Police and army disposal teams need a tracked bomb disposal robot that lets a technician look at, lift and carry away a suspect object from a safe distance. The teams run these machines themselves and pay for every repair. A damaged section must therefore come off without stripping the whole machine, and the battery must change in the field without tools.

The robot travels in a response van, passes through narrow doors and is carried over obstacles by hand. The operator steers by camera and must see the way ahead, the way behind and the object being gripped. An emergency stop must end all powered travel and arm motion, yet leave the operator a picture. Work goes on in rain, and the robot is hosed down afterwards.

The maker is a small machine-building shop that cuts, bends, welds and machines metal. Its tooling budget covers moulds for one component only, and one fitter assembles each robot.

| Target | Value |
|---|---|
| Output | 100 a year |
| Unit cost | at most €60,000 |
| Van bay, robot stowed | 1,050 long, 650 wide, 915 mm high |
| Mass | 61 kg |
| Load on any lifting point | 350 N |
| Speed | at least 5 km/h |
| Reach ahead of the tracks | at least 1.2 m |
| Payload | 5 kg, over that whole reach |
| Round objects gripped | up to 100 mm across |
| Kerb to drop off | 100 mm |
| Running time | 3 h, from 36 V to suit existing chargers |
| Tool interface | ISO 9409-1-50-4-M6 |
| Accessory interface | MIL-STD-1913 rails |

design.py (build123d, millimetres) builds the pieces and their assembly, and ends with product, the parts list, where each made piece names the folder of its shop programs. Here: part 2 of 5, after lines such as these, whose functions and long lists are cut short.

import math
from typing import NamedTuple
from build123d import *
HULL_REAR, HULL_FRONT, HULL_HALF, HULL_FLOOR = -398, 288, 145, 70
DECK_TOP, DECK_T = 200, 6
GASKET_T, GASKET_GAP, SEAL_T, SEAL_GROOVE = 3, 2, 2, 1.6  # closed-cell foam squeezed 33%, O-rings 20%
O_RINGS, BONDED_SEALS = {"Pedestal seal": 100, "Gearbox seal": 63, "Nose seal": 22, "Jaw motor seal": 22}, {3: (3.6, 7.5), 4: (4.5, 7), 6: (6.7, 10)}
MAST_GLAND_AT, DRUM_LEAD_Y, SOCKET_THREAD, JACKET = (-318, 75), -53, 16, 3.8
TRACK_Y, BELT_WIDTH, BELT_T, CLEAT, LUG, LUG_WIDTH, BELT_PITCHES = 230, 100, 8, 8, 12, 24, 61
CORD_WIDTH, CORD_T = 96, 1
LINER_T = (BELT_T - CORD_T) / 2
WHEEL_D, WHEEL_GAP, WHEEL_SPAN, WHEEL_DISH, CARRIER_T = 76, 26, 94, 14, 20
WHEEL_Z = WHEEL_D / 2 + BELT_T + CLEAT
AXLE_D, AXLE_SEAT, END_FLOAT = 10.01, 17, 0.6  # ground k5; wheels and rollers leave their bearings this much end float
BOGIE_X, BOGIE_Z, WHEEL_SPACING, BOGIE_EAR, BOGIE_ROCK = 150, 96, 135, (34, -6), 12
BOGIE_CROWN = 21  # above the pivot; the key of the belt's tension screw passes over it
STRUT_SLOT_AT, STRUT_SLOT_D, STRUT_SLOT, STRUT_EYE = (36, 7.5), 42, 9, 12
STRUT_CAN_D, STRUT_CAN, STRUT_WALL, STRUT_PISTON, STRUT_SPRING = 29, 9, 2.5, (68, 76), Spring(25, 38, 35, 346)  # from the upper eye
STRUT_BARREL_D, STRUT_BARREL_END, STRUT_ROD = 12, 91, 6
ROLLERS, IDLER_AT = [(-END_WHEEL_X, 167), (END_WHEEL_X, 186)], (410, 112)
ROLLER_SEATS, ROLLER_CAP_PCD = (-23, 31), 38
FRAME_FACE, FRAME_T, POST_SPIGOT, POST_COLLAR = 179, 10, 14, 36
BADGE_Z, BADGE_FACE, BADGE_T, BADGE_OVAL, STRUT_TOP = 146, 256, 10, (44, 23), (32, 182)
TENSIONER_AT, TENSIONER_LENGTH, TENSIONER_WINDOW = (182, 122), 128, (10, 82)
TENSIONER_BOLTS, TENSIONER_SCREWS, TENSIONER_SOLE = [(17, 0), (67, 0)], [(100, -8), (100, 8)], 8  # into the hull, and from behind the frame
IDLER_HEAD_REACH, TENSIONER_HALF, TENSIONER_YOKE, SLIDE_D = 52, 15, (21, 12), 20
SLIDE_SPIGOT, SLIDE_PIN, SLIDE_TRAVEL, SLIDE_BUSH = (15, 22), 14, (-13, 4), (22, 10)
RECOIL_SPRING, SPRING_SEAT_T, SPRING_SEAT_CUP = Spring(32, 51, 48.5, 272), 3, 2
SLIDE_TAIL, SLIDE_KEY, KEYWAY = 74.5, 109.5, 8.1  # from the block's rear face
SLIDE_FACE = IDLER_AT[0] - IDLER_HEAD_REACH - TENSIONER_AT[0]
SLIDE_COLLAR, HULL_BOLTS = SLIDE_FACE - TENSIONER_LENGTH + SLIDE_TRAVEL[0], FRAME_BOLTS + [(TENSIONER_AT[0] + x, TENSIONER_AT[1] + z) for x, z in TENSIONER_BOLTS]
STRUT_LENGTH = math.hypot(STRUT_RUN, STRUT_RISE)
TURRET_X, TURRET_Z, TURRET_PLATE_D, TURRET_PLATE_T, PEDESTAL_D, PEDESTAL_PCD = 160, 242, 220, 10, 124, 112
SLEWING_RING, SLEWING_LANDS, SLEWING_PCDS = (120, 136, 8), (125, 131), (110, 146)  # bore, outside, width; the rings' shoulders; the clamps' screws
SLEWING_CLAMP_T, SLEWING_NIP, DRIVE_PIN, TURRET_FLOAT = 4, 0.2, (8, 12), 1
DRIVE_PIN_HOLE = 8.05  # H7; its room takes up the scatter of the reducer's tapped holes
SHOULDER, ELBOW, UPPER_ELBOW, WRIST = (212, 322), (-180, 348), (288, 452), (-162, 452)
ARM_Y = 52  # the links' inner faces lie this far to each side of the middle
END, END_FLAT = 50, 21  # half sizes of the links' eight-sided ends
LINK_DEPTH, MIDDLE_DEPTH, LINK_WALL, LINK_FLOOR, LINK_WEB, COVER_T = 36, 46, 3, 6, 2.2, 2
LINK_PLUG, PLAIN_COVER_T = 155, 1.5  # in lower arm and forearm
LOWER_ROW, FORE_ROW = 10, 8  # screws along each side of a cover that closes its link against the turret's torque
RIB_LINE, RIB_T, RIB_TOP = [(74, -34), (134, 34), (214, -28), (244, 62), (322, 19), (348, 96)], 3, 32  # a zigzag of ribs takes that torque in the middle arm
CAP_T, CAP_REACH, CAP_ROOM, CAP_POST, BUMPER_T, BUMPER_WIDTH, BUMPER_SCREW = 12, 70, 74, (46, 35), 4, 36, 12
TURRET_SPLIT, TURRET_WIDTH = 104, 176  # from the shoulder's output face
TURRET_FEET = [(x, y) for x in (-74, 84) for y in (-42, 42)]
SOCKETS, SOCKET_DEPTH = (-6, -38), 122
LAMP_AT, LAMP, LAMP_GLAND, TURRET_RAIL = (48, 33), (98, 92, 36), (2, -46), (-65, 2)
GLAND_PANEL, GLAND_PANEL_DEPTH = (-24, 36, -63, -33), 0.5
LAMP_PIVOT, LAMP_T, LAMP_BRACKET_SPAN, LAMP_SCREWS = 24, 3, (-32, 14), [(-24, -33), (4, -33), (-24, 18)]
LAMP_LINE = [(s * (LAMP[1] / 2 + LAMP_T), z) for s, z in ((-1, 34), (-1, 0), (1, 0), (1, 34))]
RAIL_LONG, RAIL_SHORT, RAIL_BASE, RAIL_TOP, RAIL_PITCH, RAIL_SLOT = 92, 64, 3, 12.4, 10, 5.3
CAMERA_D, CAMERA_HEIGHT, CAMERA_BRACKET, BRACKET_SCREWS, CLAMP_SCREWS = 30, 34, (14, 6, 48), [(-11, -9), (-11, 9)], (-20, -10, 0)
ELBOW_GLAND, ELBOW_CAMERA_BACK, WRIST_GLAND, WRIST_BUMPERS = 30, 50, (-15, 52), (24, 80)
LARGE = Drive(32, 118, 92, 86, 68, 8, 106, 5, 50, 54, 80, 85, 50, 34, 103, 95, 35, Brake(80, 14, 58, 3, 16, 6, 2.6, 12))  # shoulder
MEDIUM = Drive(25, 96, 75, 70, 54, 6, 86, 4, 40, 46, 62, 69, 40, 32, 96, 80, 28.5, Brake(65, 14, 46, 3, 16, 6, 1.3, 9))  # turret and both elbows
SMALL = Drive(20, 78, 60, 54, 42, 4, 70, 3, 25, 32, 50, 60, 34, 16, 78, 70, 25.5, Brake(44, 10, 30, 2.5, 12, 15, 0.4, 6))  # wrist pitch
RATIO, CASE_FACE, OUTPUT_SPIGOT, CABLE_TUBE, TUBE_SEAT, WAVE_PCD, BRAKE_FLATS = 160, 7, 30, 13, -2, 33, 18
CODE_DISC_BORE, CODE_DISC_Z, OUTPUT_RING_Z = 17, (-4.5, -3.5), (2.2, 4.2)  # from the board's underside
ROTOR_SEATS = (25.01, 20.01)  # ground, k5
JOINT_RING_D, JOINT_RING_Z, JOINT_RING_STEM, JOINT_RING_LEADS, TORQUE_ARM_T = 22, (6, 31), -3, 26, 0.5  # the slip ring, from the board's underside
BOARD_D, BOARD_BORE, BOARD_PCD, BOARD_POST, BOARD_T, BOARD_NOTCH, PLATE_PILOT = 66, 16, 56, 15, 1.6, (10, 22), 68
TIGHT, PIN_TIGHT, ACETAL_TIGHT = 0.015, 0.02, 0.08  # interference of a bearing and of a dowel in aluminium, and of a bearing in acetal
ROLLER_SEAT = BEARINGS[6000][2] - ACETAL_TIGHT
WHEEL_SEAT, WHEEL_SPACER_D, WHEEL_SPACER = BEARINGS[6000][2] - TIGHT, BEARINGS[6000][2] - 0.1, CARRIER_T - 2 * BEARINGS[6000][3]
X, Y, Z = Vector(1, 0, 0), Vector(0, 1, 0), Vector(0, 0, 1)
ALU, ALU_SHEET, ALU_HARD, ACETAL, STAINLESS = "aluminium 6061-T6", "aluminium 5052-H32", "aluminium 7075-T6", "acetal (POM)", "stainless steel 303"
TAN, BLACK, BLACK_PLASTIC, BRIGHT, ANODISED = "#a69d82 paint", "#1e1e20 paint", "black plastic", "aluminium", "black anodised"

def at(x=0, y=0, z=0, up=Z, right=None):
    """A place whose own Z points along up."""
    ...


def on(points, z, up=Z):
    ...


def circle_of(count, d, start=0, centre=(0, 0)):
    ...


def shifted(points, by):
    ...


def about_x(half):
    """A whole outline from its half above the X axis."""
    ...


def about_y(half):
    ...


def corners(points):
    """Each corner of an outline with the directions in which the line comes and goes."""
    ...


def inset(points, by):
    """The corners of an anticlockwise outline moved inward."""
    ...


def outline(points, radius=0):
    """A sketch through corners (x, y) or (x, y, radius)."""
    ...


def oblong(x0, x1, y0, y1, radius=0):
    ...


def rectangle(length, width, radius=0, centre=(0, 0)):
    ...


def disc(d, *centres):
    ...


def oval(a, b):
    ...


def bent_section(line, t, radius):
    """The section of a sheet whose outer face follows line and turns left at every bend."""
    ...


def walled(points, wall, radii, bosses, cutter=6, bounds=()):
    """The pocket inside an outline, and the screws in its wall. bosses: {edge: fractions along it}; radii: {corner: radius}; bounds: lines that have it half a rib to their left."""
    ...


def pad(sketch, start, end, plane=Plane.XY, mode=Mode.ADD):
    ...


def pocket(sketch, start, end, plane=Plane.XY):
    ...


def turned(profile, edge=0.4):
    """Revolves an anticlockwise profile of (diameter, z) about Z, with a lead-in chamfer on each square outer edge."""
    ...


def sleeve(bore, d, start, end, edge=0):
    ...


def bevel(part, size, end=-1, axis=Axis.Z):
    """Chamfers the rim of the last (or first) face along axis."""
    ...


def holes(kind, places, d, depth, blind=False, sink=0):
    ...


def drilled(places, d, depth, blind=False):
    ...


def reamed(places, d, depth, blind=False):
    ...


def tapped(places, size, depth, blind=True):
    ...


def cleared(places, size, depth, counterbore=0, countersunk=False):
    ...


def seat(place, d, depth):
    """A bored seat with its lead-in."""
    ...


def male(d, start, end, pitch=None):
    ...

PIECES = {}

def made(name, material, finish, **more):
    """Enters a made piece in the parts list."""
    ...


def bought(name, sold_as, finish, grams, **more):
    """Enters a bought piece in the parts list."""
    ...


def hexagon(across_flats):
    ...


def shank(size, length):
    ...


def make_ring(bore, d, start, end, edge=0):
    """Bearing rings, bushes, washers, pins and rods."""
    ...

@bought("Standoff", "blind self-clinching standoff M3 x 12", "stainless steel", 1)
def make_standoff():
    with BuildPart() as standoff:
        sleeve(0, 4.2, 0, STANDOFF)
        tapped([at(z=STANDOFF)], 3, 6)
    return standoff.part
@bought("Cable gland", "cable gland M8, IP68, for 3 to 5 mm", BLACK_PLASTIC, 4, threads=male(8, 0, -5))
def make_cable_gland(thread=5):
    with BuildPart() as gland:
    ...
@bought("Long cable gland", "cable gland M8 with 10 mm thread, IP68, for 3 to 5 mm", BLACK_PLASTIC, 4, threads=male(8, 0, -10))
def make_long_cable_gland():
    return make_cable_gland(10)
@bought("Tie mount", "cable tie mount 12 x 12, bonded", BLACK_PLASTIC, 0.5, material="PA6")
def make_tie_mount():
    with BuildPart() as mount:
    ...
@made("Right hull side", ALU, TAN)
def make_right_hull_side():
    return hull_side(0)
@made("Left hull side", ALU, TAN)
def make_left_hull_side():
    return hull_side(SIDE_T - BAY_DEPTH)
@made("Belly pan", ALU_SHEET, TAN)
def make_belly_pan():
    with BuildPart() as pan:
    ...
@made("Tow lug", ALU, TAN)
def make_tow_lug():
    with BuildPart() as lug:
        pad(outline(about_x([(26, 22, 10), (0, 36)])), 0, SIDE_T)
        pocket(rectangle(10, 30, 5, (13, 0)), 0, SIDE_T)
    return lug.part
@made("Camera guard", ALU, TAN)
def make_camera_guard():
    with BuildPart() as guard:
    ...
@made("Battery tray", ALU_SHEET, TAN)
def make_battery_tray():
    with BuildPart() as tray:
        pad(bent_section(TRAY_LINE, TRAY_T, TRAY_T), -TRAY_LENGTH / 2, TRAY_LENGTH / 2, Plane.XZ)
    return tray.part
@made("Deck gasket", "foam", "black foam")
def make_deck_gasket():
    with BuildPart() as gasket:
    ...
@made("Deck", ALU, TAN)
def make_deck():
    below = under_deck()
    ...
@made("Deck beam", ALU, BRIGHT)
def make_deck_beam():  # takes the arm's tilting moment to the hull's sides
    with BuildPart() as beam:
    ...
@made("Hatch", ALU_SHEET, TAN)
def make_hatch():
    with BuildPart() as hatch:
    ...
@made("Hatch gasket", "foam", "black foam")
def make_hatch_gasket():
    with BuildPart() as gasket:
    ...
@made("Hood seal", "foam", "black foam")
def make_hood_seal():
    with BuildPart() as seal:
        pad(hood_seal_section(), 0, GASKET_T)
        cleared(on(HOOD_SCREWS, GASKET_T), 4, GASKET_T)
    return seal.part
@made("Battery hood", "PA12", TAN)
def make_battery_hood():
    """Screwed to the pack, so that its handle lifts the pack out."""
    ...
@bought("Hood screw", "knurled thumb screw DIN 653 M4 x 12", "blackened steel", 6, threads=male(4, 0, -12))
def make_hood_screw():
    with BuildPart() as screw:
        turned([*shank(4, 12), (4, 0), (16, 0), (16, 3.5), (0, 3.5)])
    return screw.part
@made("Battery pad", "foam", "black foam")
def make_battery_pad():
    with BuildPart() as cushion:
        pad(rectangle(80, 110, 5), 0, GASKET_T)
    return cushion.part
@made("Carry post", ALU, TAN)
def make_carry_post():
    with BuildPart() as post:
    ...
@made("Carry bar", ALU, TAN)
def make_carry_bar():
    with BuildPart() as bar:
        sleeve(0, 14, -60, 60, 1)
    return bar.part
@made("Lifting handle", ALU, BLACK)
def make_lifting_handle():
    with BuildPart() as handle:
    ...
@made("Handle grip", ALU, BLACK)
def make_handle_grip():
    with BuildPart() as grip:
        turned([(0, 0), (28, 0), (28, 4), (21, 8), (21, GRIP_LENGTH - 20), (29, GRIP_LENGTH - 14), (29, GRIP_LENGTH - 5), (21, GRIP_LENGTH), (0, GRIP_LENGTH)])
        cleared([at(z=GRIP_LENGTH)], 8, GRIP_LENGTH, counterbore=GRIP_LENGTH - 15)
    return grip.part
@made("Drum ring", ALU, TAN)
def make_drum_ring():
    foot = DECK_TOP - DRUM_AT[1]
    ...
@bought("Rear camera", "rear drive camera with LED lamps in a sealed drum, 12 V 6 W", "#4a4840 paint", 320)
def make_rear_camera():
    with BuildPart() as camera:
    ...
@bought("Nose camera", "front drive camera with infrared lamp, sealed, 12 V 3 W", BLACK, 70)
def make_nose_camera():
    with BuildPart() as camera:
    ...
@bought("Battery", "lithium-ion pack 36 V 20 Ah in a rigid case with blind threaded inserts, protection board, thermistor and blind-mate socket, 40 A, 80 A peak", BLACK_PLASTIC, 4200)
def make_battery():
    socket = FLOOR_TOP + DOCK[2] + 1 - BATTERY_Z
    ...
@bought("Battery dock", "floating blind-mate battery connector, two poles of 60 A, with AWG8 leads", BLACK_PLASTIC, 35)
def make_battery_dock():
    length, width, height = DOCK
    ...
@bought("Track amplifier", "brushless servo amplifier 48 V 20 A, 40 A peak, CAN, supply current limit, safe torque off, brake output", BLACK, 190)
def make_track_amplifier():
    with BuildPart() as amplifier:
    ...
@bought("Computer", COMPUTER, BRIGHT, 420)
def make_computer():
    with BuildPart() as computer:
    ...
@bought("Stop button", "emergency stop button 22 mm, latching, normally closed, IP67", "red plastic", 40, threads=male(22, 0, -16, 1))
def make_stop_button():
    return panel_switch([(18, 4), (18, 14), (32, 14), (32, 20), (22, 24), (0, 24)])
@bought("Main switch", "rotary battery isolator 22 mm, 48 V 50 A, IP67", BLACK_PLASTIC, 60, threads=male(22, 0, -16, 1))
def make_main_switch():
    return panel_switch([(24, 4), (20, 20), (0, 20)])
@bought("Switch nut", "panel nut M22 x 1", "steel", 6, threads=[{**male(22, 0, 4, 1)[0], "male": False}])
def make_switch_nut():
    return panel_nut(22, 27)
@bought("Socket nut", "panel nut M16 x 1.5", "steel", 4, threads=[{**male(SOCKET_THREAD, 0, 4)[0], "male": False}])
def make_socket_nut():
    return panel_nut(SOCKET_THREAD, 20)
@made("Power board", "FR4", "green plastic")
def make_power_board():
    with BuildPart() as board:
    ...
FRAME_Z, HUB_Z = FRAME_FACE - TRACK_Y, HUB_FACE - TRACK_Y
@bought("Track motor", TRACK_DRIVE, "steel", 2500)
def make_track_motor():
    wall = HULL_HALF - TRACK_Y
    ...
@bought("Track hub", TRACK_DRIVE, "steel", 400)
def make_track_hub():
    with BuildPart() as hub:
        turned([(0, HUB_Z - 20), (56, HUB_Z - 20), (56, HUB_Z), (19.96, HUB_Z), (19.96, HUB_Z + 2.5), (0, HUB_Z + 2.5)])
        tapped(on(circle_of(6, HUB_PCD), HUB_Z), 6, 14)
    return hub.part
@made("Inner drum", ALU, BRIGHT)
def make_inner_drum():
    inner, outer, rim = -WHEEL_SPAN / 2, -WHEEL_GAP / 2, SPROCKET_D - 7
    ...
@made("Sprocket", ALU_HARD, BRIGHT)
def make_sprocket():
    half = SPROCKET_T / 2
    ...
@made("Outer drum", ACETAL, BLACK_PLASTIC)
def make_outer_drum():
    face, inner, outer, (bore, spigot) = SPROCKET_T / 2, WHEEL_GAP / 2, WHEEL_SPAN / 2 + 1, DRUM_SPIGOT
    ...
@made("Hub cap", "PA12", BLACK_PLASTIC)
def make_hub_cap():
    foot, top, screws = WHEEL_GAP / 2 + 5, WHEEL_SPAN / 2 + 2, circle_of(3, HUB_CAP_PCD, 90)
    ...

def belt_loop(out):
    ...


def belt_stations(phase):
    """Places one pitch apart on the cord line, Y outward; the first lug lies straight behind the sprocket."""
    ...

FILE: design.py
@bought("Belt cord", "endless rubberised aramid cord band 96 x 1, 1937 long", "black fabric", 200, material="fabric")
def make_belt_cord():
    edges = (-CORD_WIDTH / 2, CORD_WIDTH / 2)
    with BuildPart() as cord:
        pad(belt_loop((BELT_T + CORD_T) / 2), *edges)
        pocket(belt_loop((BELT_T - CORD_T) / 2), *edges)
    return cord.part


def belt_ply(inner, outer, teeth):
    """A layer of the belt with its rows of teeth: (section, phase, start, width) of each."""
    pad(belt_loop(outer), -BELT_WIDTH / 2, BELT_WIDTH / 2)
    pocket(belt_loop(inner), -BELT_WIDTH / 2, BELT_WIDTH / 2)
    for tooth, phase, start, width in teeth:
        with BuildSketch(mode=Mode.PRIVATE) as row:
            with Locations(*belt_stations(phase)):
                add(tooth)
        pad(row.sketch, start, start + width)


@made("Belt liner", "rubber NR", "black rubber")
def make_belt_liner():
    """The belt's unbroken inner cover with its drive lugs. It carries the cord on the pitch line while the tread is moulded over both."""
    lug = outline(about_y([(4, -BELT_T / 2 - LUG), (7.5, 1 - BELT_T / 2)]))
    with BuildPart() as liner:
        belt_ply(0, LINER_T, [(lug, 0, -LUG_WIDTH / 2, LUG_WIDTH)])
    return liner.part


@made("Track belt", "rubber NR", "black rubber")
def make_track_belt(room_for_cord=True):  # cured in its running outline instead of round
    cord, cleat = make_belt_cord(), outline(about_y([(8, CORD_T + 0.5), (8, BELT_T / 2 - 1), (5, BELT_T / 2 + CLEAT)]))
    with BuildPart() as belt:
        belt_ply(LINER_T, BELT_T, [(cleat, 0, 0, BELT_WIDTH / 2), (cleat, 0.5, -BELT_WIDTH / 2, BELT_WIDTH / 2)])
        if room_for_cord:
            add(cord, mode=Mode.SUBTRACT)
    return belt.part


@made("Track frame", ALU, TAN)
def make_track_frame():
    """The tensioner's foot is bolted through it to the hull, and a spacer stands near each post of the suspension."""
    windows = [[(-246, 110), (-190, 110), (-202, 146), (-232, 140)], [(-178, 130), (-130, 158), (-134, 172), (-192, 172)],
               [(-102, 97), (104, 97), (120, 132), (126, 176), (80, 176), (62, 150), (0, 140), (-62, 150), (-90, 160), (-92, 116)],
               [(176, 146), (256, 146), (226, 162), (196, 164), (176, 174)]]
    with BuildPart() as frame:
        pad(outline([(-292, 97), (-198, 97), (-172, 72), (-30, 84), (0, 72), (30, 84), (170, 72), (200, 92), (294, 104), (294, 166), (238, 166),
                     (238, 204), (196, 204), (180, 190), (70, 189), (46, 199), (-46, 199), (-70, 187), (-236, 184), (-250, 142), (-292, 136)], 12), 0, FRAME_T)
        for window in windows:
            pocket(outline(window, 5), 0, FRAME_T)
        reamed(on(about_y([(BOGIE_X, BOGIE_Z), STRUT_TOP]) + ROLLERS, FRAME_T), POST_SPIGOT, FRAME_T)
        reamed(on(HULL_BOLTS, FRAME_T), 10, FRAME_T)
        cleared(on(shifted(TENSIONER_SCREWS, TENSIONER_AT), FRAME_T), 6, FRAME_T)
    return frame.part


@made("Frame spacer", ALU, BRIGHT)
def make_frame_spacer():
    start, end = HULL_HALF - TRACK_Y, FRAME_Z - FRAME_T
    with BuildPart() as spacer:
        turned([(0, start), (22, start), (22, end), (10.04, end), (10.04, end + 8), (0, end + 8)])
        cleared([at(z=end + 8)], 6, end + 8 - start)
    return spacer.part


def post_root(d):
    """The spigot and collar by which a post stands in the track frame."""
    return [(0, FRAME_Z - 9), (POST_SPIGOT - 0.04, FRAME_Z - 9), (POST_SPIGOT - 0.04, FRAME_Z), (d, FRAME_Z)]


def tap_post():
    tapped([at(z=FRAME_Z - 9, up=-Z)], 8, 15)


@made("Bogie post", ALU_HARD, BRIGHT)
def make_bogie_post():
    half = CARRIER_T / 2 + 0.1
    with BuildPart() as post:
        turned([*post_root(POST_COLLAR), (POST_COLLAR, FRAME_Z + 3), (24, FRAME_Z + 9), (20, -half), (13.94, -half), (13.94, half), (0, half)])
        tap_post()
        tapped([at(z=half)], 6, 14)
    return post.part


def wheel_seats(centres):
    """One bore for two 6000 bearings, pressed in flush against a matched pair of spacers; a set screw locks the outer one."""
    for place in on(centres, CARRIER_T / 2):
        seat(place, WHEEL_SEAT, CARRIER_T + 0.5)
    holes("sink", on(centres, -CARRIER_T / 2, -Z), WHEEL_SEAT, 1, sink=WHEEL_SEAT + 1)


@made("Bogie", ALU, TAN)
def make_bogie():
    x, drop, half = WHEEL_SPACING / 2, WHEEL_Z - BOGIE_Z, CARRIER_T / 2
    with BuildPart() as bogie:
        pad(outline(about_y([(0, -24, 24), (40, drop - 8, 10), (x - 10, drop - 18, 16), (x + 18, drop - 18, 17), (x + 18, drop + 18, 17), (36, -20, 4.5),
                             (47, -3, 6), (22, 6, 8), (12, BOGIE_CROWN, 16)])), -half, half)
        pocket(disc(STRUT_SLOT_D, *about_y([STRUT_SLOT_AT])), -STRUT_SLOT / 2, STRUT_SLOT / 2)  # forks for the strut's eye
        for s in (-1, 1):  # lightened from behind
            pocket(outline([(s * u, v) for u, v in ((8, -16), (26, -19), (52, -29), (45, -46), (8, -23))], 3.2), -half, half - 6)
        wheel_seats([(-x, drop), (x, drop)])
        reamed([at(z=half)], 16, CARRIER_T)
        reamed(on(about_y([BOGIE_EAR]), half), 6 - PIN_TIGHT, CARRIER_T)
        tapped([at(s * (x + 18), drop, 0, X * s) for s in (-1, 1)], 3, 5.5, blind=False)
    return bogie.part


@made("Wheel", ACETAL, BLACK_PLASTIC)
def make_wheel():
    hub, inner, outer = (CARRIER_T + END_FLOAT) / 2, WHEEL_GAP / 2, WHEEL_SPAN / 2
    with BuildPart() as wheel:
        turned([(0, hub), (14.5, hub), (14.5, inner), (WHEEL_D - 4, inner), (WHEEL_D, inner + 2), (WHEEL_D, outer - 1.5), (WHEEL_D - 3, outer),
                (WHEEL_D - 11, outer), (WHEEL_D - 12, outer - WHEEL_DISH), (0, outer - WHEEL_DISH)])
        holes("flat", [at(z=hub, up=-Z)], 10, AXLE_SEAT)
        cleared([at(z=hub, up=-Z)], 5, outer - WHEEL_DISH - hub)
        holes("flat", on(circle_of(6, 47), inner, -Z), 21, 17)
    return wheel.part


@made("Wheel axle", "stainless steel 420", "stainless steel")
def make_wheel_axle():  # the wheels are screwed against its ends, clear of the bearings
    half = (CARRIER_T + END_FLOAT) / 2 + AXLE_SEAT
    with BuildPart() as axle:
        sleeve(0, AXLE_D, -half, half, 0.4)
        tapped([at(z=half), at(z=-half, up=-Z)], 5, 12)
    return axle.part


@made("Top roller", ACETAL, BLACK_PLASTIC)
def make_top_roller():
    gap, end, (inner, outer) = WHEEL_GAP / 2, WHEEL_SPAN / 2, ROLLER_SEATS
    with BuildPart() as roller:
        turned([(22, inner + 8), (ROLLER_SEAT, inner + 8), (ROLLER_SEAT, inner), (62, inner), (65, -end), (WHEEL_D - 3, -end), (WHEEL_D, 1.5 - end), (WHEEL_D, -gap), (33, -gap),
                (33, gap), (WHEEL_D, gap), (WHEEL_D, end - 1.5), (WHEEL_D - 3, end), (65, end), (62, outer + 8), (ROLLER_SEAT, outer + 8), (ROLLER_SEAT, outer), (22, outer)])
        tapped(on(circle_of(3, ROLLER_CAP_PCD, 30), outer + 8), 3, 10)
        holes("flat", on(circle_of(6, 48), inner, -Z), 13, outer - inner + 4)
    return roller.part


@made("Roller cap", ALU_SHEET, BLACK)
def make_roller_cap():
    with BuildPart() as cap:
        sleeve(18, 50, 0, COVER_T)
        cleared(on(circle_of(3, ROLLER_CAP_PCD, 30), COVER_T), 3, COVER_T)
    return cap.part


@made("Roller axle", ALU_HARD, BRIGHT)
def make_roller_axle():
    inner, end = ROLLER_SEATS[0], ROLLER_SEATS[1] + 8 + END_FLOAT
    with BuildPart() as axle:
        turned([*post_root(19), (19, FRAME_Z + 4), (14, FRAME_Z + 7), (14, inner), (9.99, inner), (9.99, end), (0, end)])
        tap_post()
        tapped([at(z=end)], 5, 12)
    return axle.part


@made("Badge post", ALU_HARD, BRIGHT)
def make_badge_post():  # also the struts' upper pin
    end = BADGE_FACE - BADGE_T - TRACK_Y
    with BuildPart() as post:
        turned([*post_root(POST_COLLAR), (POST_COLLAR, FRAME_Z + 3), (22, FRAME_Z + 8), (16, -end), (16, -STRUT_EYE / 2), (9.94, -STRUT_EYE / 2), (9.94, end), (0, end)])
        tap_post()
        tapped([at(z=end)], 4, 9)
    return post.part


@made("Badge plate", ALU, TAN)
def make_badge_plate():
    quarter = [(66, 24, 5), (54, 33, 8), (44, 47, 5), (28, 47, 4), (22, 41, 6)]
    rim = about_y([(x, -y, r) for x, y, r in reversed(quarter)] + quarter)
    with BuildPart() as plate:
        pad(outline(rim), 0, BADGE_T)
        bevel(plate, 1)
        pocket(outline([p[:2] for p in inset(rim, 4.5)], 3.5), BADGE_T - 3, BADGE_T)
        pad(oval(BADGE_OVAL[0] + 3, BADGE_OVAL[1] + 3), BADGE_T - 3, BADGE_T)
        pocket(oval(BADGE_OVAL[0] + 0.3, BADGE_OVAL[1] + 0.3), BADGE_T - 3, BADGE_T)
        pocket(rectangle(116, 52, 12), 0, BADGE_T - 5.5)
        cleared(on([(s * STRUT_TOP[0], STRUT_TOP[1] - BADGE_Z) for s in (-1, 1)], BADGE_T - 3), 4, BADGE_T - 3, countersunk=True)
    return plate.part


@made("Oval plate", ALU_SHEET, "#3a302c paint")
def make_oval_plate():
    with BuildPart() as plate:
        pad(oval(*BADGE_OVAL), 0, COVER_T)
    return plate.part


def strut_stroke(rock):
    """How far a strut is drawn out when its bogie's inner wheel has risen by this angle."""
    ear = Vector(-BOGIE_EAR[0], BOGIE_EAR[1]).rotate(Axis.Z, -rock)
    return round((Vector(BOGIE_X, BOGIE_Z) + ear - Vector(*STRUT_TOP)).length - STRUT_LENGTH, 2)


# An end wheel rises 15 mm and pulls its strut's rod, whose head draws the plunger against the spring: 1.04 kN of preload, 3.3 kN at the bump stop.
# The preload carries 450 N on the wheel, so the hull stands firm out to the end wheels. An inner wheel rises against the damper alone
STRUT_BUMP, STRUT_PUSH = strut_stroke(-BOGIE_ROCK), -strut_stroke(BOGIE_ROCK)
STRUT_SEATS = (STRUT_CAN + 2 * STRUT_WALL, STRUT_CAN + 2 * STRUT_WALL + STRUT_SPRING.fitted)
STRUT_HEAD = STRUT_SEATS[1] - STRUT_BUMP - 4
STRUT = (f"pull-type spring and damper strut, {STRUT_LENGTH:.0f} between eyes, 3 kN s/m, stops for 8 kN, "
         "with die spring {d} x {free} free, {rate} N/mm, fitted at {fitted}".format(**STRUT_SPRING._asdict()))


@bought("Strut body", STRUT, BRIGHT, 45)
def make_strut_body():  # its spring can lies behind the badge plate
    can_end = STRUT_SEATS[1] + 3
    with BuildPart() as body:
        pad(outline(about_x([(STRUT_CAN, 8.5), (-8.5, 8.5, 8.5)])), 0.1 - STRUT_EYE / 2, STRUT_EYE / 2 - 0.1)
        pad(disc(STRUT_CAN_D), STRUT_CAN, can_end, Plane.YZ)
        bevel(body, 2, -1, Axis.X)
        pad(disc(STRUT_BARREL_D), can_end, STRUT_BARREL_END, Plane.YZ)
        pocket(disc(STRUT_SPRING.d), STRUT_CAN + STRUT_WALL, STRUT_SEATS[1], Plane.YZ)
        pocket(disc(9), STRUT_PISTON[0] - STRUT_PUSH, STRUT_PISTON[1] + STRUT_BUMP, Plane.YZ)
        pocket(disc(STRUT_ROD + 0.1), STRUT_SEATS[1], STRUT_BARREL_END, Plane.YZ)
        pocket(disc(10), -STRUT_EYE / 2, STRUT_EYE / 2)
    return body.part


@bought("Strut rod", STRUT, "blackened steel", 28)
def make_strut_rod():
    with BuildPart() as rod:
        pad(disc(12, (STRUT_LENGTH, 0)), -4.4, 4.4)
        pad(disc(STRUT_ROD), STRUT_HEAD, STRUT_LENGTH - 4, Plane.YZ)
        for span in ((STRUT_HEAD - 5, STRUT_HEAD), STRUT_PISTON):
            pad(disc(8.9), *span, Plane.YZ)
        pocket(disc(6.05, (STRUT_LENGTH, 0)), -5, 5)
    return rod.part


@bought("Strut plunger", STRUT, "steel", 20)
def make_strut_plunger():
    with BuildPart() as plunger:
        pad(disc(STRUT_SPRING.d - 0.1), STRUT_CAN + STRUT_WALL, STRUT_SEATS[0], Plane.YZ)
        pad(disc(12), STRUT_SEATS[0], STRUT_SEATS[1] - STRUT_BUMP, Plane.YZ)
        pocket(disc(9), STRUT_CAN, STRUT_HEAD, Plane.YZ)
        pocket(disc(STRUT_ROD + 0.1), STRUT_HEAD, STRUT_SEATS[1], Plane.YZ)
    return plunger.part


def make_spring(spring, start=0):
    with BuildPart() as coils:
        pad(disc(spring.d - 0.5), start, start + spring.fitted, Plane.YZ)
        pocket(disc(spring.d / 2), start, start + spring.fitted, Plane.YZ)
    return coils.part


@made("Tensioner block", ALU, TAN)
def make_tensioner_block():
    """Its nose guides the idler's slide. Its yoke holds screw and recoil spring, and is thin enough for the end wheels to rise on either side."""
    half, (high, thin), (back, ahead), (start, nose) = TENSIONER_HALF, TENSIONER_YOKE, SLIDE_TRAVEL, TENSIONER_WINDOW
    room = RECOIL_SPRING.d / 2 + 0.5
    with BuildPart() as block:
        pad(oblong(nose, TENSIONER_LENGTH, -half, half, 2), -half, half)
        pad(outline(about_x([(nose + 20, half), (nose + 6, half, 8), (nose - 2, high, 8), (0, high, high - 0.5)])), -thin, thin)
        pad(outline(about_x([(nose + 26, half, 6), (nose - 16, half, 30), (start - 4, 9, 8)])), FRAME_Z, -thin)
        pocket(oblong(start, nose, -room, room, 9), -room - 1, half)
        with BuildSketch(Plane.XZ):  # keyway
            with Locations((SLIDE_KEY + (back - 0.5 + ahead) / 2, 0)):
                SlotCenterToCenter(ahead - back + 0.5, KEYWAY)
        extrude(amount=high, both=True, mode=Mode.SUBTRACT)
        reamed([at(TENSIONER_LENGTH, 0, 0, X)], SLIDE_BUSH[0], TENSIONER_LENGTH - nose + 1)
        tapped([at(up=-X)], 12, start + 1, blind=False)
        cleared(on(TENSIONER_BOLTS, -room - 1), 6, -room - 1 - FRAME_Z, counterbore=-room - 1 - FRAME_Z - TENSIONER_SOLE)
        tapped(on(TENSIONER_SCREWS, FRAME_Z, -Z), 6, 12)
    return block.part


@made("Spring seat", ALU_HARD, ANODISED)
def make_spring_seat():  # its cup centres it on the screw's tip or the slide's tail
    guide = RECOIL_SPRING.d / 2 - 0.3
    with BuildPart() as washer:
        turned([(0, -SPRING_SEAT_T), (26, -SPRING_SEAT_T), (26, 0), (guide, 0), (guide, 8), (0, 8)])
        holes("flat", [at(z=-SPRING_SEAT_T, up=-Z)], 12.2, SPRING_SEAT_CUP)
    return washer.part


@made("Idler slide", ALU_HARD, ANODISED)
def make_idler_slide():
    """The spring tensions the belt with 680 N, and takes 32 J of a blow before the collar meets the block at 4.2 kN."""
    (d, length), end = SLIDE_SPIGOT, SLIDE_FACE - SLIDE_TAIL
    with BuildPart() as slide:
        turned([(0, -length), (d + 0.04, -length), (d + 0.04, 0), (24, 0), (24, SLIDE_COLLAR), (SLIDE_D - 0.06, SLIDE_COLLAR), (SLIDE_D - 0.06, end),
                (12, end), (12, end + SPRING_SEAT_CUP - 0.2), (0, end + SPRING_SEAT_CUP - 0.2)])
        reamed([at(SLIDE_D / 2, 0, SLIDE_FACE - SLIDE_KEY, X)], 8 - PIN_TIGHT, SLIDE_D)
        tapped([at(0, d / 2 + 0.1, -SLIDE_PIN, Y)], 4, d + 0.2, blind=False)
    return slide.part


@made("Idler head", ALU, BLACK)
def make_idler_head():
    rod = TENSIONER_AT[1] - IDLER_AT[1]
    with BuildPart() as head:
        pad(outline([(-IDLER_HEAD_REACH, rod - 14, 2), (-20, -19, 12), (19, -19, 18), (19, 19, 17), (-20, rod + 14, 12), (-IDLER_HEAD_REACH, rod + 14, 2)]),
            -CARRIER_T / 2, CARRIER_T / 2)
        wheel_seats([(0, 0)])
        tapped([at(19, 0, 0, X)], 3, 6.5, blind=False)
        reamed([at(-IDLER_HEAD_REACH, rod, 0, -X)], SLIDE_SPIGOT[0], SLIDE_SPIGOT[1] + 1, blind=True)
        drilled([at(SLIDE_PIN - IDLER_HEAD_REACH, rod, CARRIER_T / 2)], 4.2, CARRIER_T)
    return head.part


def output_screws(drive, centre=(0, 0)):
    return circle_of(8, drive.output_pcd, 0, centre)


def output_dowel(drive, centre=(0, 0), way=1):
    return circle_of(1, drive.output_pcd, 90 + way * 22.5, centre)


def case_screws(drive):
    """At the elbows these carry the joint's whole torque to the motor housing."""
    return [p for start in ((20, 40) if drive is MEDIUM else (30,)) for p in circle_of(6, drive.case_pcd, start)]


def wall_screws(drive):
    return circle_of(12, drive.case_pcd, 15) if drive is LARGE else circle_of(6, drive.case_pcd)


def plate_screws(drive):
    return circle_of(4, drive.rear_pcd, 22.5)


def brake_screws(drive):
    return circle_of(3, drive.holding.d - 7, 0 if drive.post_foot else 90)


BOARD_POSTS, WAVE_SCREWS = circle_of(3, BOARD_PCD, 90), circle_of(4, WAVE_PCD)


def make_circular_spline(drive):
    """Circular spline, lip seal and the outer ring of the crossed roller bearing."""
    with BuildPart() as case:
        turned([(drive.flange + 0.2, 1), (drive.pilot - 0.04, 1), (drive.pilot - 0.04, CASE_FACE), (drive.d, CASE_FACE), (drive.d, drive.gear),
                (drive.cup + 4, drive.gear), (drive.cup + 4, drive.gear - 5), (drive.cup + 0.2, drive.gear - 5), (drive.cup + 0.2, 17), (drive.flange + 0.2, 17)])
        seated = drive.gear + 2 * drive.case_screw - drive.case_screw_length
        cleared(on(case_screws(drive), CASE_FACE, -Z), drive.case_screw, drive.gear - CASE_FACE, counterbore=seated - CASE_FACE)
        tapped(on(wall_screws(drive), CASE_FACE, -Z), drive.case_screw, 13)
    return case.part


def make_flexspline(drive):
    """Flexspline cup and output flange."""
    with BuildPart() as output:
        turned([(CABLE_TUBE - 2, -4), (OUTPUT_SPIGOT - 0.04, -4), (OUTPUT_SPIGOT - 0.04, 0), (drive.flange, 0), (drive.flange, 17), (drive.cup, 17),
                (drive.cup, drive.gear - 6), (drive.cup - 2, drive.gear - 6), (drive.cup - 2, 16), (CABLE_TUBE + 0.1, 16), (CABLE_TUBE + 0.1, TUBE_SEAT), (CABLE_TUBE - 2, TUBE_SEAT)], 0.3)
        tapped(on(output_screws(drive), 0, -Z), drive.output_screw, 12)
        reamed(on(output_dowel(drive), 0, -Z), 4, 5, blind=True)
    return output.part


def make_wave_generator(drive):
    with BuildPart() as wave:
        sleeve(20, drive.cup - 2.2, max(drive.gear - 20, 17), drive.gear - 6, 0.4)
        tapped(on(WAVE_SCREWS, drive.gear - 6), 3, 6)
    return wave.part


def motor_housing(drive):
    face, end, waist = drive.gear, drive.housing_end, drive.stator + 7
    flange, rear = 3 * drive.case_screw + 3, 15 if drive is MEDIUM else 12
    with BuildPart() as housing:
        turned([(33, face + 1), (drive.cup - 2, face + 1), (drive.cup - 2, face - 2), (drive.cup + 3.96, face - 2), (drive.cup + 3.96, face), (drive.d, face), (drive.d, face + flange),
                (waist, face + flange), (waist, end - rear), (drive.rear_d, end - rear), (drive.rear_d, end), (drive.stator + 0.04, end), (drive.stator + 0.04, face + 12),
                (drive.stator - 6, face + 12), (drive.stator - 6, face + 10), (37 - TIGHT, face + 10), (37 - TIGHT, face + 3), (33, face + 3)])
        tapped(on(case_screws(drive), face, -Z), drive.case_screw, 2 * drive.case_screw + 2)
        tapped(on(plate_screws(drive), end), 3, 8)
        if drive is MEDIUM:
            tapped(on(circle_of(8, drive.rear_pcd), end), 5, 10)
        if drive is LARGE:
            holes("flat", on([p for start in (-15, 0, 15) for p in circle_of(6, drive.case_pcd - 4, start)], face, -Z), 10, flange - 3)
    return housing.part


def end_plate(drive):
    face, pilot = drive.housing_end, PLATE_PILOT - 0.04 if drive is MEDIUM else 2 * drive.lead_r + 11
    with BuildPart() as plate:
        turned([(32.02, face - 2), (drive.stator, face - 2), (drive.stator, face), (drive.rear_d, face), (drive.rear_d, face + 7), (pilot, face + 7), (pilot, drive.brake),
                (28, drive.brake), (28, face + 5.3), (32.02, face + 5.3)])  # this bearing floats
        cleared(on(plate_screws(drive), face + 7), 3, 7, counterbore=3.5)
        tapped(on(brake_screws(drive), drive.brake), drive.holding.screw, 6)
        drilled([at(0, -drive.lead_r, drive.brake)], 7, 11)
        if not drive.post_foot:
            tapped(on(BOARD_POSTS, drive.brake), 3, 6)
        if drive is MEDIUM:
            cleared(on(circle_of(8, drive.rear_pcd), face + 7), 5, 7)
    return plate.part


def brake_flats():
    return [oblong(s * BRAKE_FLATS / 2, s * 12, -8, 8) for s in (-1, 1)]

def rotor_shaft(drive):
    face, (step, end), (front, rear) = drive.gear - 6, (drive.board + z for z in CODE_DISC_Z), ROTOR_SEATS
    with BuildPart() as shaft:
        turned([(0, face - 6), (19.97, face - 6), (19.97, face), (40, face), (40, face + 3), (27, face + 3), (27, face + 9), (front, face + 9), (front, face + 20),
                (21.96, face + 20), (21.96, drive.housing_end - 2), (rear, drive.housing_end - 2), (rear, drive.brake), (18.96, drive.brake), (18.96, step),
                (CODE_DISC_BORE - 0.04, step), (CODE_DISC_BORE - 0.04, end), (0, end)], 0.3)
        drilled([at(z=end)], CABLE_TUBE + 2, end - face + 6)
        for flat in brake_flats():
            pocket(flat, drive.brake + 1, end)
        cleared(on(WAVE_SCREWS, face, -Z), 3, 3)
    return shaft.part


def cable_tube(drive):
    with BuildPart() as tube:
        sleeve(CABLE_TUBE - 2, CABLE_TUBE, TUBE_SEAT, drive.board + OUTPUT_RING_Z[1])
    return tube.part


def make_stator(drive):
    return make_ring(drive.rotor + 1, drive.stator, drive.gear + 12, drive.gear + 12 + drive.motor, 0.5)


def make_rotor(drive):
    return make_ring(22, drive.rotor, drive.gear + 14, drive.gear + 10 + drive.motor)


def make_brake_magnet(drive):
    brake = drive.holding
    with BuildPart() as magnet:
        turned([(21, 0), (brake.d, 0), (brake.d, brake.t), (21, brake.t), (21, 4.1), (brake.disc + 0.4, 4.1), (brake.disc + 0.4, 1.4), (21, 1.4)], 0)
        cleared(on(brake_screws(drive), brake.t), brake.screw, brake.t, counterbore=3)
        if drive.post_foot:
            pocket(oblong(-7, 7, -brake.d, 4 - drive.lead_r, 2), 0, brake.t)  # way for the leads
            tapped(on(BOARD_POSTS, brake.t), 3, 6)
    return magnet.part


def make_brake_disc(drive):
    with BuildPart() as rotor:
        turned([(19, 1.5), (drive.holding.disc, 1.5), (drive.holding.disc, 4), (20.6, 4), (20.6, 9), (19, 9)], 0)
        for s in (-1, 1):
            pad(oblong(s * (BRAKE_FLATS / 2 + 0.03), s * 9.7, -3.2, 3.2), 1.5, 9)
    return rotor.part


for drive, torque, grams in ((LARGE, 2.3, (1150, 780, 270, 420, 130, 340, 30)), (MEDIUM, 1.25, (600, 380, 140, 270, 70, 200, 20)), (SMALL, 0.4, (340, 220, 80, 100, 30, 75, 12))):
    reducer = f"hollow strain wave reducer size {drive.size}, {RATIO}:1, with crossed roller bearing and lip seal"
    motor = f"frameless brushless motor {drive.stator} x {drive.motor}, 36 V, {torque} N m"
    holding = "spring-applied holding brake {d} x {t}, 36 V {watts} W, {torque} N m".format(**drive.holding._asdict())
    for part, sold_as, finish, weight in zip(("Circular spline", "Flexspline", "Wave generator", "Stator", "Rotor", "Brake magnet", "Brake disc"),
                                             (reducer, reducer, reducer, motor, motor, holding, holding), (TAN, "steel", "steel", "copper", "steel", "blackened steel", "steel"), grams):
        PIECES[f"{part} {drive.size}"] = {"bought": sold_as, "finish": finish, "grams": weight}


@made("Motor housing 32", ALU, TAN)
def make_motor_housing_32():
    return motor_housing(LARGE)


@made("Motor housing 25", ALU, TAN)
def make_motor_housing_25():
    return motor_housing(MEDIUM)


@made("Motor housing 20", ALU, TAN)
def make_motor_housing_20():
    return motor_housing(SMALL)


@made("End plate 32", ALU, TAN)
def make_end_plate_32():
    return end_plate(LARGE)


@made("End plate 25", ALU, TAN)
def make_end_plate_25():
    return end_plate(MEDIUM)


@made("End plate 20", ALU, TAN)
def make_end_plate_20():
    return end_plate(SMALL)


@made("Rotor shaft 32", STAINLESS, "stainless steel")
def make_rotor_shaft_32():
    return rotor_shaft(LARGE)


@made("Rotor shaft 25", STAINLESS, "stainless steel")
def make_rotor_shaft_25():
    return rotor_shaft(MEDIUM)


@made("Rotor shaft 20", STAINLESS, "stainless steel")
def make_rotor_shaft_20():
    return rotor_shaft(SMALL)


@made("Cable tube 32", ALU, BRIGHT)
def make_cable_tube_32():
    return cable_tube(LARGE)


@made("Cable tube 25", ALU, BRIGHT)
def make_cable_tube_25():
    return cable_tube(MEDIUM)


@made("Cable tube 20", ALU, BRIGHT)
def make_cable_tube_20():
    return cable_tube(SMALL)


@bought("Output encoder ring", "two-pole magnetic encoder ring 13 x 18 x 2 on a lipped hub", "blackened steel", 2)
def make_output_encoder_ring():
    """Its lip seats on the end of the cable tube."""
    start, end = OUTPUT_RING_Z
    with BuildPart() as ring:
        turned([(CABLE_TUBE + 0.05, start), (18, start), (18, end + 1), (CABLE_TUBE - 2, end + 1), (CABLE_TUBE - 2, end), (CABLE_TUBE + 0.05, end)], 0.3)
    return ring.part


JOINT_RING = f"capsule slip ring {JOINT_RING_D} mm with sprung torque arm and flying leads: eight ways of 4 A, a CAN pair and two 75 ohm video channels"


@bought("Joint slip ring case", JOINT_RING, BLACK_PLASTIC, 22)
def make_joint_slip_ring_case():
    """Its torque arm is screwed to a post on the board, so that no wire is twisted as the joint turns."""
    post, arm = BOARD_POSTS[-1], BOARD_T + BOARD_POST
    with BuildPart() as case:
        sleeve(0, JOINT_RING_D, *JOINT_RING_Z, 0.5)
        pad(at(right=Vector(*post).normalized()) * oblong(0, BOARD_PCD / 2, -2.5, 2.5), arm, arm + TORQUE_ARM_T)
        pad(disc(7, post), arm, arm + TORQUE_ARM_T)
        pocket(disc(CABLE_TUBE + 0.1), JOINT_RING_Z[0], JOINT_RING_LEADS)
        cleared(on([post], arm + TORQUE_ARM_T), 3, TORQUE_ARM_T)
    return case.part


@bought("Joint slip ring rotor", JOINT_RING, BLACK_PLASTIC, 10)
def make_joint_slip_ring_rotor():
    """Its stem is bonded into the cable tube, and its leads turn with the tube."""
    stem, collar = CABLE_TUBE - 2.05, OUTPUT_RING_Z[1] + 1
    with BuildPart() as rotor:
        turned([(0, JOINT_RING_STEM), (stem, JOINT_RING_STEM), (stem, collar), (CABLE_TUBE, collar), (CABLE_TUBE, JOINT_RING_LEADS), (0, JOINT_RING_LEADS)], 0)
    return rotor.part


@bought("Board post", "hexagon standoff M3 x 15, male and female", "brass", 2, threads=male(3, 0, -5))
def make_board_post(height=BOARD_POST, thread=7):
    with BuildPart() as post:
        pad(hexagon(5), 0, height)
        pad(disc(3), -5, 0)
        tapped([at(z=height)], 3, thread)
    return post.part


@bought("Short board post", "hexagon standoff M3 x 6, male and female", "brass", 1, threads=male(3, 0, -5))
def make_short_board_post():
    return make_board_post(MEDIUM.holding.post, 4.2)


@made("Joint board", "FR4", "green plastic")
def make_joint_board():
    width, start = BOARD_NOTCH
    with BuildPart() as board:
        sleeve(BOARD_BORE, BOARD_D, 0, BOARD_T)
        pocket(oblong(-width / 2, width / 2, -BOARD_D, -start, 2), 0, BOARD_T)
        pocket(disc(3.2, *BOARD_POSTS), 0, BOARD_T)
    return board.part


# ================================================================ turret
SLEWING_BEARING = "sealed thin crossed roller bearing {} x {} x {}, preloaded, static moment 1000 N m".format(*SLEWING_RING)
INNER_CLAMP_SCREWS, OUTER_CLAMP_SCREWS = (circle_of(12, pcd, 15) for pcd in SLEWING_PCDS)


@bought("Slewing ring inner", SLEWING_BEARING, "steel", 70)
def make_slewing_ring_inner():
    return make_ring(SLEWING_RING[0], SLEWING_LANDS[0] + 1, 0, SLEWING_RING[2], 0.3)


@bought("Slewing ring outer", SLEWING_BEARING, "steel", 115)
def make_slewing_ring_outer():  # with rollers and seals
    (_, d, width), race, land = SLEWING_RING, SLEWING_LANDS[0] + 1.1, SLEWING_LANDS[1] - 1
    with BuildPart() as ring:
        turned([(race, 0.5), (land, 0.5), (land, 0), (d, 0), (d, width), (land, width), (land, width - 0.5), (race, width - 0.5)], 0)
    return ring.part


@made("Slewing clamp", ALU, ANODISED)
def make_slewing_clamp():  # holds the inner ring down on the pedestal's shoulder
    with BuildPart() as clamp:
        sleeve(MEDIUM.d, SLEWING_LANDS[0], 0, SLEWING_CLAMP_T)
        cleared(on(INNER_CLAMP_SCREWS, SLEWING_CLAMP_T), 4, SLEWING_CLAMP_T, countersunk=True)
    return clamp.part


@made("Slewing housing", ALU, ANODISED)
def make_slewing_housing():  # its lip draws the outer ring against the turret plate
    (_, bore, width), rim = SLEWING_RING, SLEWING_PCDS[1] + 10
    end = width + SLEWING_CLAMP_T
    with BuildPart() as housing:
        turned([(bore + 0.02, SLEWING_NIP), (rim, SLEWING_NIP), (rim, end), (SLEWING_LANDS[1], end), (SLEWING_LANDS[1], width), (bore + 0.02, width)])
        cleared(on(OUTER_CLAMP_SCREWS, end), 4, end - SLEWING_NIP)
    return housing.part


@bought("Drive pin", "shoulder screw ISO 7379 {} x {}, M6, class 12.9".format(*DRIVE_PIN), "blackened steel", 11, threads=male(6, 0, -11))
def make_drive_pin():
    d, length = DRIVE_PIN
    with BuildPart() as pin:
        turned([*shank(6, 11), (6, 0), (d - 0.03, 0), (d - 0.03, length), (13, length), (13, length + 5), (12, length + 5.5), (0, length + 5.5)], 0)
        pocket(hexagon(4), length + 2.2, length + 5.5)
    return pin.part


@made("Pedestal", ALU, TAN)
def make_pedestal():
    foot, groove = TURRET_Z - DECK_TOP, O_RINGS["Pedestal seal"] + 2 * SEAL_T + 0.5
    (bore, _, ring), shoulder, waist = SLEWING_RING, SLEWING_LANDS[0], MEDIUM.d + 10
    with BuildPart() as pedestal:
        turned([(MEDIUM.pilot, SLEWING_NIP), (bore - 0.02, SLEWING_NIP), (bore - 0.02, ring), (shoulder, ring), (shoulder, ring + 3),
                (waist, ring + 8), (waist, foot - 19), (PEDESTAL_D, foot - 16), (PEDESTAL_D, foot), (groove, foot),
                (groove, foot - SEAL_GROOVE), (MEDIUM.d + 3, foot - SEAL_GROOVE), (MEDIUM.d + 3, CASE_FACE), (MEDIUM.pilot, CASE_FACE)])
        cleared(on(wall_screws(MEDIUM), SLEWING_NIP, -Z), MEDIUM.case_screw, CASE_FACE - SLEWING_NIP, countersunk=True)
        tapped(on(circle_of(8, PEDESTAL_PCD, 22.5), foot), 6, 12)
        tapped(on(INNER_CLAMP_SCREWS, SLEWING_NIP, -Z), 4, 9.5)
    return pedestal.part


def flange_holes(drive, centre, thickness, way=-1):
    """Pilot bore, bolt circle and dowel hole for a reducer's output."""
    seat(at(*centre, 0, -Z), OUTPUT_SPIGOT, thickness)
    cleared(on(output_screws(drive, centre), 0, -Z), drive.output_screw, thickness)
    reamed(on(output_dowel(drive, centre, way), 0, -Z), 4.02, thickness)


@made("Turret plate", ALU, BLACK)
def make_turret_plate():
    """Clamped to the slewing ring, which takes the arm's weight and its 220 N m. It floats on the reducer's eight drive pins, which pass on torque only."""
    with BuildPart() as plate:
        pad(disc(TURRET_PLATE_D), 0, TURRET_PLATE_T)
        for s in (-1, 1):
            pocket(outline(about_y([(0, s * 92, 78), (66, s * 54, 4.5), (92, s * 54, 4.5), (52, s * 105, 80)])), 0, TURRET_PLATE_T - 3)
            pocket(outline(about_x([(s * 81, 31, 5), (s * 100, 31, 5), (s * 106, 0, 60)])), 0, TURRET_PLATE_T - 3)
        pocket(disc(SLEWING_LANDS[1]), 0, SLEWING_CLAMP_T + 2)
        pad(disc(MEDIUM.flange), TURRET_FLOAT, SLEWING_CLAMP_T + 2)
        pocket(disc(OUTPUT_SPIGOT + 2), 0, TURRET_PLATE_T)
        reamed(on(output_screws(MEDIUM), TURRET_PLATE_T), DRIVE_PIN_HOLE, TURRET_PLATE_T - TURRET_FLOAT)
        tapped(on(OUTER_CLAMP_SCREWS, 0, -Z), 4, TURRET_PLATE_T, blind=False)
        cleared(on(TURRET_FEET, 0, -Z), 6, TURRET_PLATE_T)
    return plate.part


TURRET_FLOOR, TURRET_BACK, TURRET_AXIS = TURRET_Z + TURRET_PLATE_T - SHOULDER[1], -110, TURRET_X - SHOULDER[0]
TURRET_OUTLINE = [(TURRET_BACK, TURRET_FLOOR, 9), (50, TURRET_FLOOR, 9), (65, -30, 20), (65, 40, 12), (42, 65, 12), (-9, 65, 20), (TURRET_BACK, 22, 9)]
TURRET_ROOM = [(TURRET_BACK + 3, TURRET_FLOOR + 4, 26), (0, TURRET_FLOOR + 4, 40), (42, -46, 50), (62, -16, 50), (62, 30, 20), (32, 62, 20), (-9, 62, 40), (TURRET_BACK + 3, 20, 46)]
TURRET_COVER_ROOM = [(TURRET_BACK + 5, TURRET_FLOOR + 3, 24), (30, TURRET_FLOOR + 3, 14), (62, -29, 20), (62, 30, 20), (32, 62, 20), (-9, 62, 40), (TURRET_BACK + 5, 21, 36)]
TURRET_SCREWS = [(-103.5, -63.5), (46, -58), (50, 48), (-104.8, 18.4)]


@made("Turret body", ALU, TAN)
def make_turret_body():
    with BuildPart() as body:
        pad(outline([(-133, TURRET_FLOOR), *TURRET_OUTLINE[1:], (TURRET_BACK, TURRET_FLOOR + 11, 16), (-133, TURRET_FLOOR + 11, 3)]), 1, TURRET_SPLIT)
        bevel(body, 2, 0)
        pocket(outline(TURRET_ROOM), CASE_FACE, TURRET_SPLIT)
        seat(at(z=1, up=-Z), LARGE.pilot, CASE_FACE - 1)
        cleared(on(wall_screws(LARGE), 1, -Z), LARGE.case_screw, CASE_FACE - 1, countersunk=True)
        tapped(on(TURRET_SCREWS, TURRET_SPLIT), 4, 12)
        holes("flat", [at(TURRET_AXIS, TURRET_FLOOR, ARM_Y, -Y)], 68, 5)
        for x, y in TURRET_FEET:
            tapped([at(TURRET_AXIS + x, TURRET_FLOOR, ARM_Y - y, -Y)], 6, 12, blind=x > 0)
    return body.part


def rail_screws(length, centre=(0, 0)):
    return shifted([(s * (length / 2 - 14), y) for s in (-1, 1) for y in (-15, 15)], centre)


@made("Turret cover", ALU, TAN)
def make_turret_cover():
    with BuildPart() as cover:
        pad(outline(TURRET_OUTLINE), TURRET_SPLIT, TURRET_WIDTH)
        bevel(cover, 1.5)
        pocket(outline(TURRET_COVER_ROOM), TURRET_SPLIT, TURRET_WIDTH - 5)
        for bay in ((-38, 15, -28, 44), (-98, -30, -60, -32)):
            pocket(oblong(*bay, 12), TURRET_WIDTH - 5, TURRET_WIDTH - 2.5)
        pocket(oblong(*GLAND_PANEL, 5), TURRET_WIDTH - GLAND_PANEL_DEPTH, TURRET_WIDTH)
        cleared(on(TURRET_SCREWS, TURRET_WIDTH), 4, TURRET_WIDTH - TURRET_SPLIT)
        tapped(on(rail_screws(RAIL_SHORT, TURRET_RAIL) + shifted(LAMP_SCREWS, LAMP_AT), TURRET_WIDTH), 4, 5, blind=False)
        tapped(on([LAMP_GLAND], TURRET_WIDTH - GLAND_PANEL_DEPTH), 8, 5 - GLAND_PANEL_DEPTH, blind=False)
        tapped([at(TURRET_BACK, y, SOCKET_DEPTH, -X) for y in SOCKETS], SOCKET_THREAD, 8, blind=False)
    return cover.part


@bought("Accessory socket", "panel socket M12 4-pole, IEC 61076-2-101, mounting thread M16 x 1.5 with O-ring, knurled dust cap", BLACK_PLASTIC, 22, threads=male(SOCKET_THREAD, 0, -8))
def make_accessory_socket():
    with BuildPart() as socket:
        turned([(0, -8), (SOCKET_THREAD, -8), (SOCKET_THREAD, 0), (26, 0), (26, 3), (19, 3), (19, 6), (23, 6), (23, 15), (20, 17), (0, 17)], 0)
    return socket.part


@bought("Charge socket", "panel power socket M12 2-pole, 12 A, mounting thread M16 x 1.5 with O-ring, knurled dust cap", BLACK_PLASTIC, 22, threads=male(SOCKET_THREAD, 0, -8))
def make_charge_socket():
    return make_accessory_socket()


@made("Lamp bracket", ALU_SHEET, BLACK)
def make_lamp_bracket():
    with BuildPart() as bracket:
        pad(bent_section(LAMP_LINE, LAMP_T, LAMP_T), *LAMP_BRACKET_SPAN, Plane.YZ)
        drilled(on(shifted([TURRET_SCREWS[2]], (-LAMP_AT[0], -LAMP_AT[1])), 0, -Z), 9, LAMP_T)
        cleared(on(LAMP_SCREWS, 0, -Z), 4, LAMP_T)
        cleared([at(0, y, LAMP_PIVOT, Y * math.copysign(1, y)) for y, _ in LAMP_LINE[1:3]], 6, LAMP_T)
    return bracket.part


@bought("Lamp", "LED flood lamp 12 V 10 W in a finned housing, IP67", BLACK, 380)
def make_lamp():
    length, height, width = LAMP
    with BuildPart() as lamp:
        pad(rectangle(length - 6, height - 4, 3), -width / 2, width / 2 - 6)
        for y in (3 - height / 2, height / 2 - 3):
            pad(rectangle(length, 6, 2, (0, y)), -width / 2, width / 2 + 1)
        with BuildSketch(Plane.XY.offset(width / 2 - 6)):
            with GridLocations(9, 0, 10, 1):
                Rectangle(4, height - 8)
        extrude(amount=6)
        pocket(rectangle(height - 20, width - 14, 4, (0, -3)), length / 2 - 6, length / 2, Plane.YZ)
        tapped([at(0, s * height / 2, 0, Y * s) for s in (-1, 1)], 6, 12)
    return lamp.part


# ================================================================ arm links: troughs open to the outside, with flat covers
def link_end(centre, way):
    """Four corners of an eight-sided end, anticlockwise."""
    return shifted([(way * x, way * y) for x, y in ((END_FLAT, -END), (END, -END_FLAT), (END, END_FLAT), (END_FLAT, END))], centre)


class Link(NamedTuple):
    points: list
    radii: dict
    bosses: dict
    corner_screws: list
    depth: float


def corner_screws(centre, *turns):
    return [circle_of(1, 2 * END, 22.5 + 45 * k, centre)[0] for k in turns]


def evenly(count):
    return [(k + 0.5) / count for k in range(count)]


LOWER_END = (SHOULDER[0] - ELBOW[0], ELBOW[1] - SHOULDER[1])
MIDDLE_END = (UPPER_ELBOW[0] - ELBOW[0], UPPER_ELBOW[1] - ELBOW[1])
FORE_END = (UPPER_ELBOW[0] - WRIST[0], 0)
LOWER = Link([*link_end((0, 0), -1), (30, -END), (85, -8), (320, -8), (340, LOWER_END[1] - END), *link_end(LOWER_END, 1), (340, LOWER_END[1] + END), (320, 60), (60, 60), (30, END)],
             dict.fromkeys((0, 1, 2, 3, 8, 9, 10, 11), 46), {4: (0.6,), 5: evenly(LOWER_ROW), 7: (0.3,), 11: (0.8,), 13: evenly(LOWER_ROW)}, corner_screws((0, 0), 2, 5) + corner_screws(LOWER_END, 1, 6), LINK_DEPTH)
MIDDLE = Link([*link_end((0, 0), -1), (56, -END), (68, -36), (199, -36), (409, MIDDLE_END[1] - END), *link_end(MIDDLE_END, 1), (397, MIDDLE_END[1] + END),
               (345, 95), (311, 95), (182, 36), (68, 36), (56, END)],
              dict.fromkeys((0, 1, 2, 3, 8, 9, 10, 11), 46), {5: (0.27, 0.85), 6: (0.4, 0.85), 14: (0.15,), 15: (0.15, 0.85)},
              corner_screws((0, 0), 2, 5) + corner_screws(MIDDLE_END, 1, 6), MIDDLE_DEPTH)
FORE = Link([*link_end((0, 0), -1), (45, -END), (75, -30), (FORE_END[0] - 75, -30), (FORE_END[0] - 45, -END), *link_end(FORE_END, 1), (FORE_END[0] - 45, END),
             (FORE_END[0] - 75, 30), (75, 30), (45, END)],
            dict.fromkeys((0, 1, 2, 3, 8, 9, 10, 11), 46), {4: (0.33,), 5: evenly(FORE_ROW), 13: evenly(FORE_ROW), 14: (0.67,)}, corner_screws((0, 0), 2, 5) + corner_screws(FORE_END, 1, 6), LINK_DEPTH)


def link_room(link, bounds=()):
    room, screws = walled(link.points, LINK_WALL, link.radii, link.bosses, bounds=bounds)
    return room, screws + link.corner_screws


def link_bay(link, first, last):
    """A link's room between two lines that cross it upward; None stands for the link's end."""
    return link_room(link, [line[::way] for line, way in ((first, -1), (last, 1)) if line])[0]


def across(x):
    return [(x, -END), (x, END)]


def on_wall(link, edge, distance, z):
    """A place on the inside of a link's wall, X along it."""
    corner, _, along = corners(inset(link.points, LINK_WALL))[edge]
    return at(*(corner + along * distance + Z * z), Z.cross(along), along)


def link_trough(part, link, web, bumpers, ribs=()):
    """The features that all three links share. web: the lines between which the floor is thinned; bumpers: (centre, way) of each guarded end."""
    room, screws = link_room(link)
    pad(outline(link.points, 9), 0, link.depth)
    bevel(part, 1.5, 0)
    pocket(room, RIB_TOP, link.depth)
    for lines, floor in (([None, *ribs, None], LINK_FLOOR), (web, LINK_WEB)):
        for first, last in zip(lines, lines[1:]):
            pocket(link_bay(link, first, last), floor, RIB_TOP)
    tapped(on(screws, link.depth), 3, 8)
    tapped([at(c[0] + way * END, c[1] + y, link.depth / 2, X * way) for c, way in bumpers for y in (-BUMPER_SCREW, BUMPER_SCREW)], 3, 6, blind=False)


def link_cover(link, t=PLAIN_COVER_T):
    pad(outline(inset(link.points, 0.5), 9), 0, t)
    cleared(on(link_room(link)[1], t), 3, t)


def bracket_place():
    """The lower rear slope of the elbow, on the lower arm: X points away from it, Y toward the camera."""
    out = (X - Y).normalized()
    return at(*(Vector(*LOWER_END, LINK_DEPTH / 2) + out * (END + END_FLAT) / math.sqrt(2)), Z, out)


@made("Lower arm", ALU_HARD, TAN)
def make_lower_arm():
    with BuildPart() as link:
        link_trough(link, LOWER, [[(72, -12), (48, 54)], across(335)], [(LOWER_END, 1)])
        flange_holes(LARGE, (0, 0), LINK_FLOOR)
        flange_holes(MEDIUM, LOWER_END, LINK_FLOOR)
        tapped([bracket_place() * at(0, y, z, X) for y, z in BRACKET_SCREWS], 4, 6, blind=False)
        tapped([at(LOWER_END[0] - ELBOW_GLAND, LOWER_END[1] - END, 15, -Y)], 8, 9, blind=False)
    return link.part


def cap_screws():
    return corner_screws((0, 0), 1, 6) + [(-CAP_POST[0], s * CAP_POST[1]) for s in (-1, 1)]


def cap_posts():
    return [(c[0] + way * CAP_POST[0], c[1] + s * CAP_POST[1]) for c, way in (((0, 0), 1), (MIDDLE_END, -1)) for s in (-1, 1)]


@made("Middle arm", ALU_HARD, TAN)
def make_middle_arm():
    with BuildPart() as link:
        ribs = [sorted(rib, key=lambda p: p[1]) for rib in zip(RIB_LINE, RIB_LINE[1:])]
        link_trough(link, MIDDLE, [*ribs, across(394)], [((0, 0), -1), (MIDDLE_END, 1)], ribs)
        for centre in ((0, 0), MIDDLE_END):
            seat(at(*centre, 0, -Z), PLATE_PILOT, LINK_FLOOR + 1)
            cleared(on(circle_of(8, MEDIUM.rear_pcd, 0, centre), 0, -Z), 5, LINK_FLOOR)
    return link.part


@made("Forearm", ALU_HARD, TAN)
def make_forearm():
    with BuildPart() as link:
        link_trough(link, FORE, [across(61), across(FORE_END[0] - 50)], [((0, 0), -1), (FORE_END, 1)])
        flange_holes(MEDIUM, (0, 0), LINK_FLOOR)
        flange_holes(SMALL, FORE_END, LINK_FLOOR)
    return link.part


@made("Lower arm cover", ALU_SHEET, TAN)
def make_lower_arm_cover():
    with BuildPart() as cover:
        link_cover(LOWER)
    return cover.part
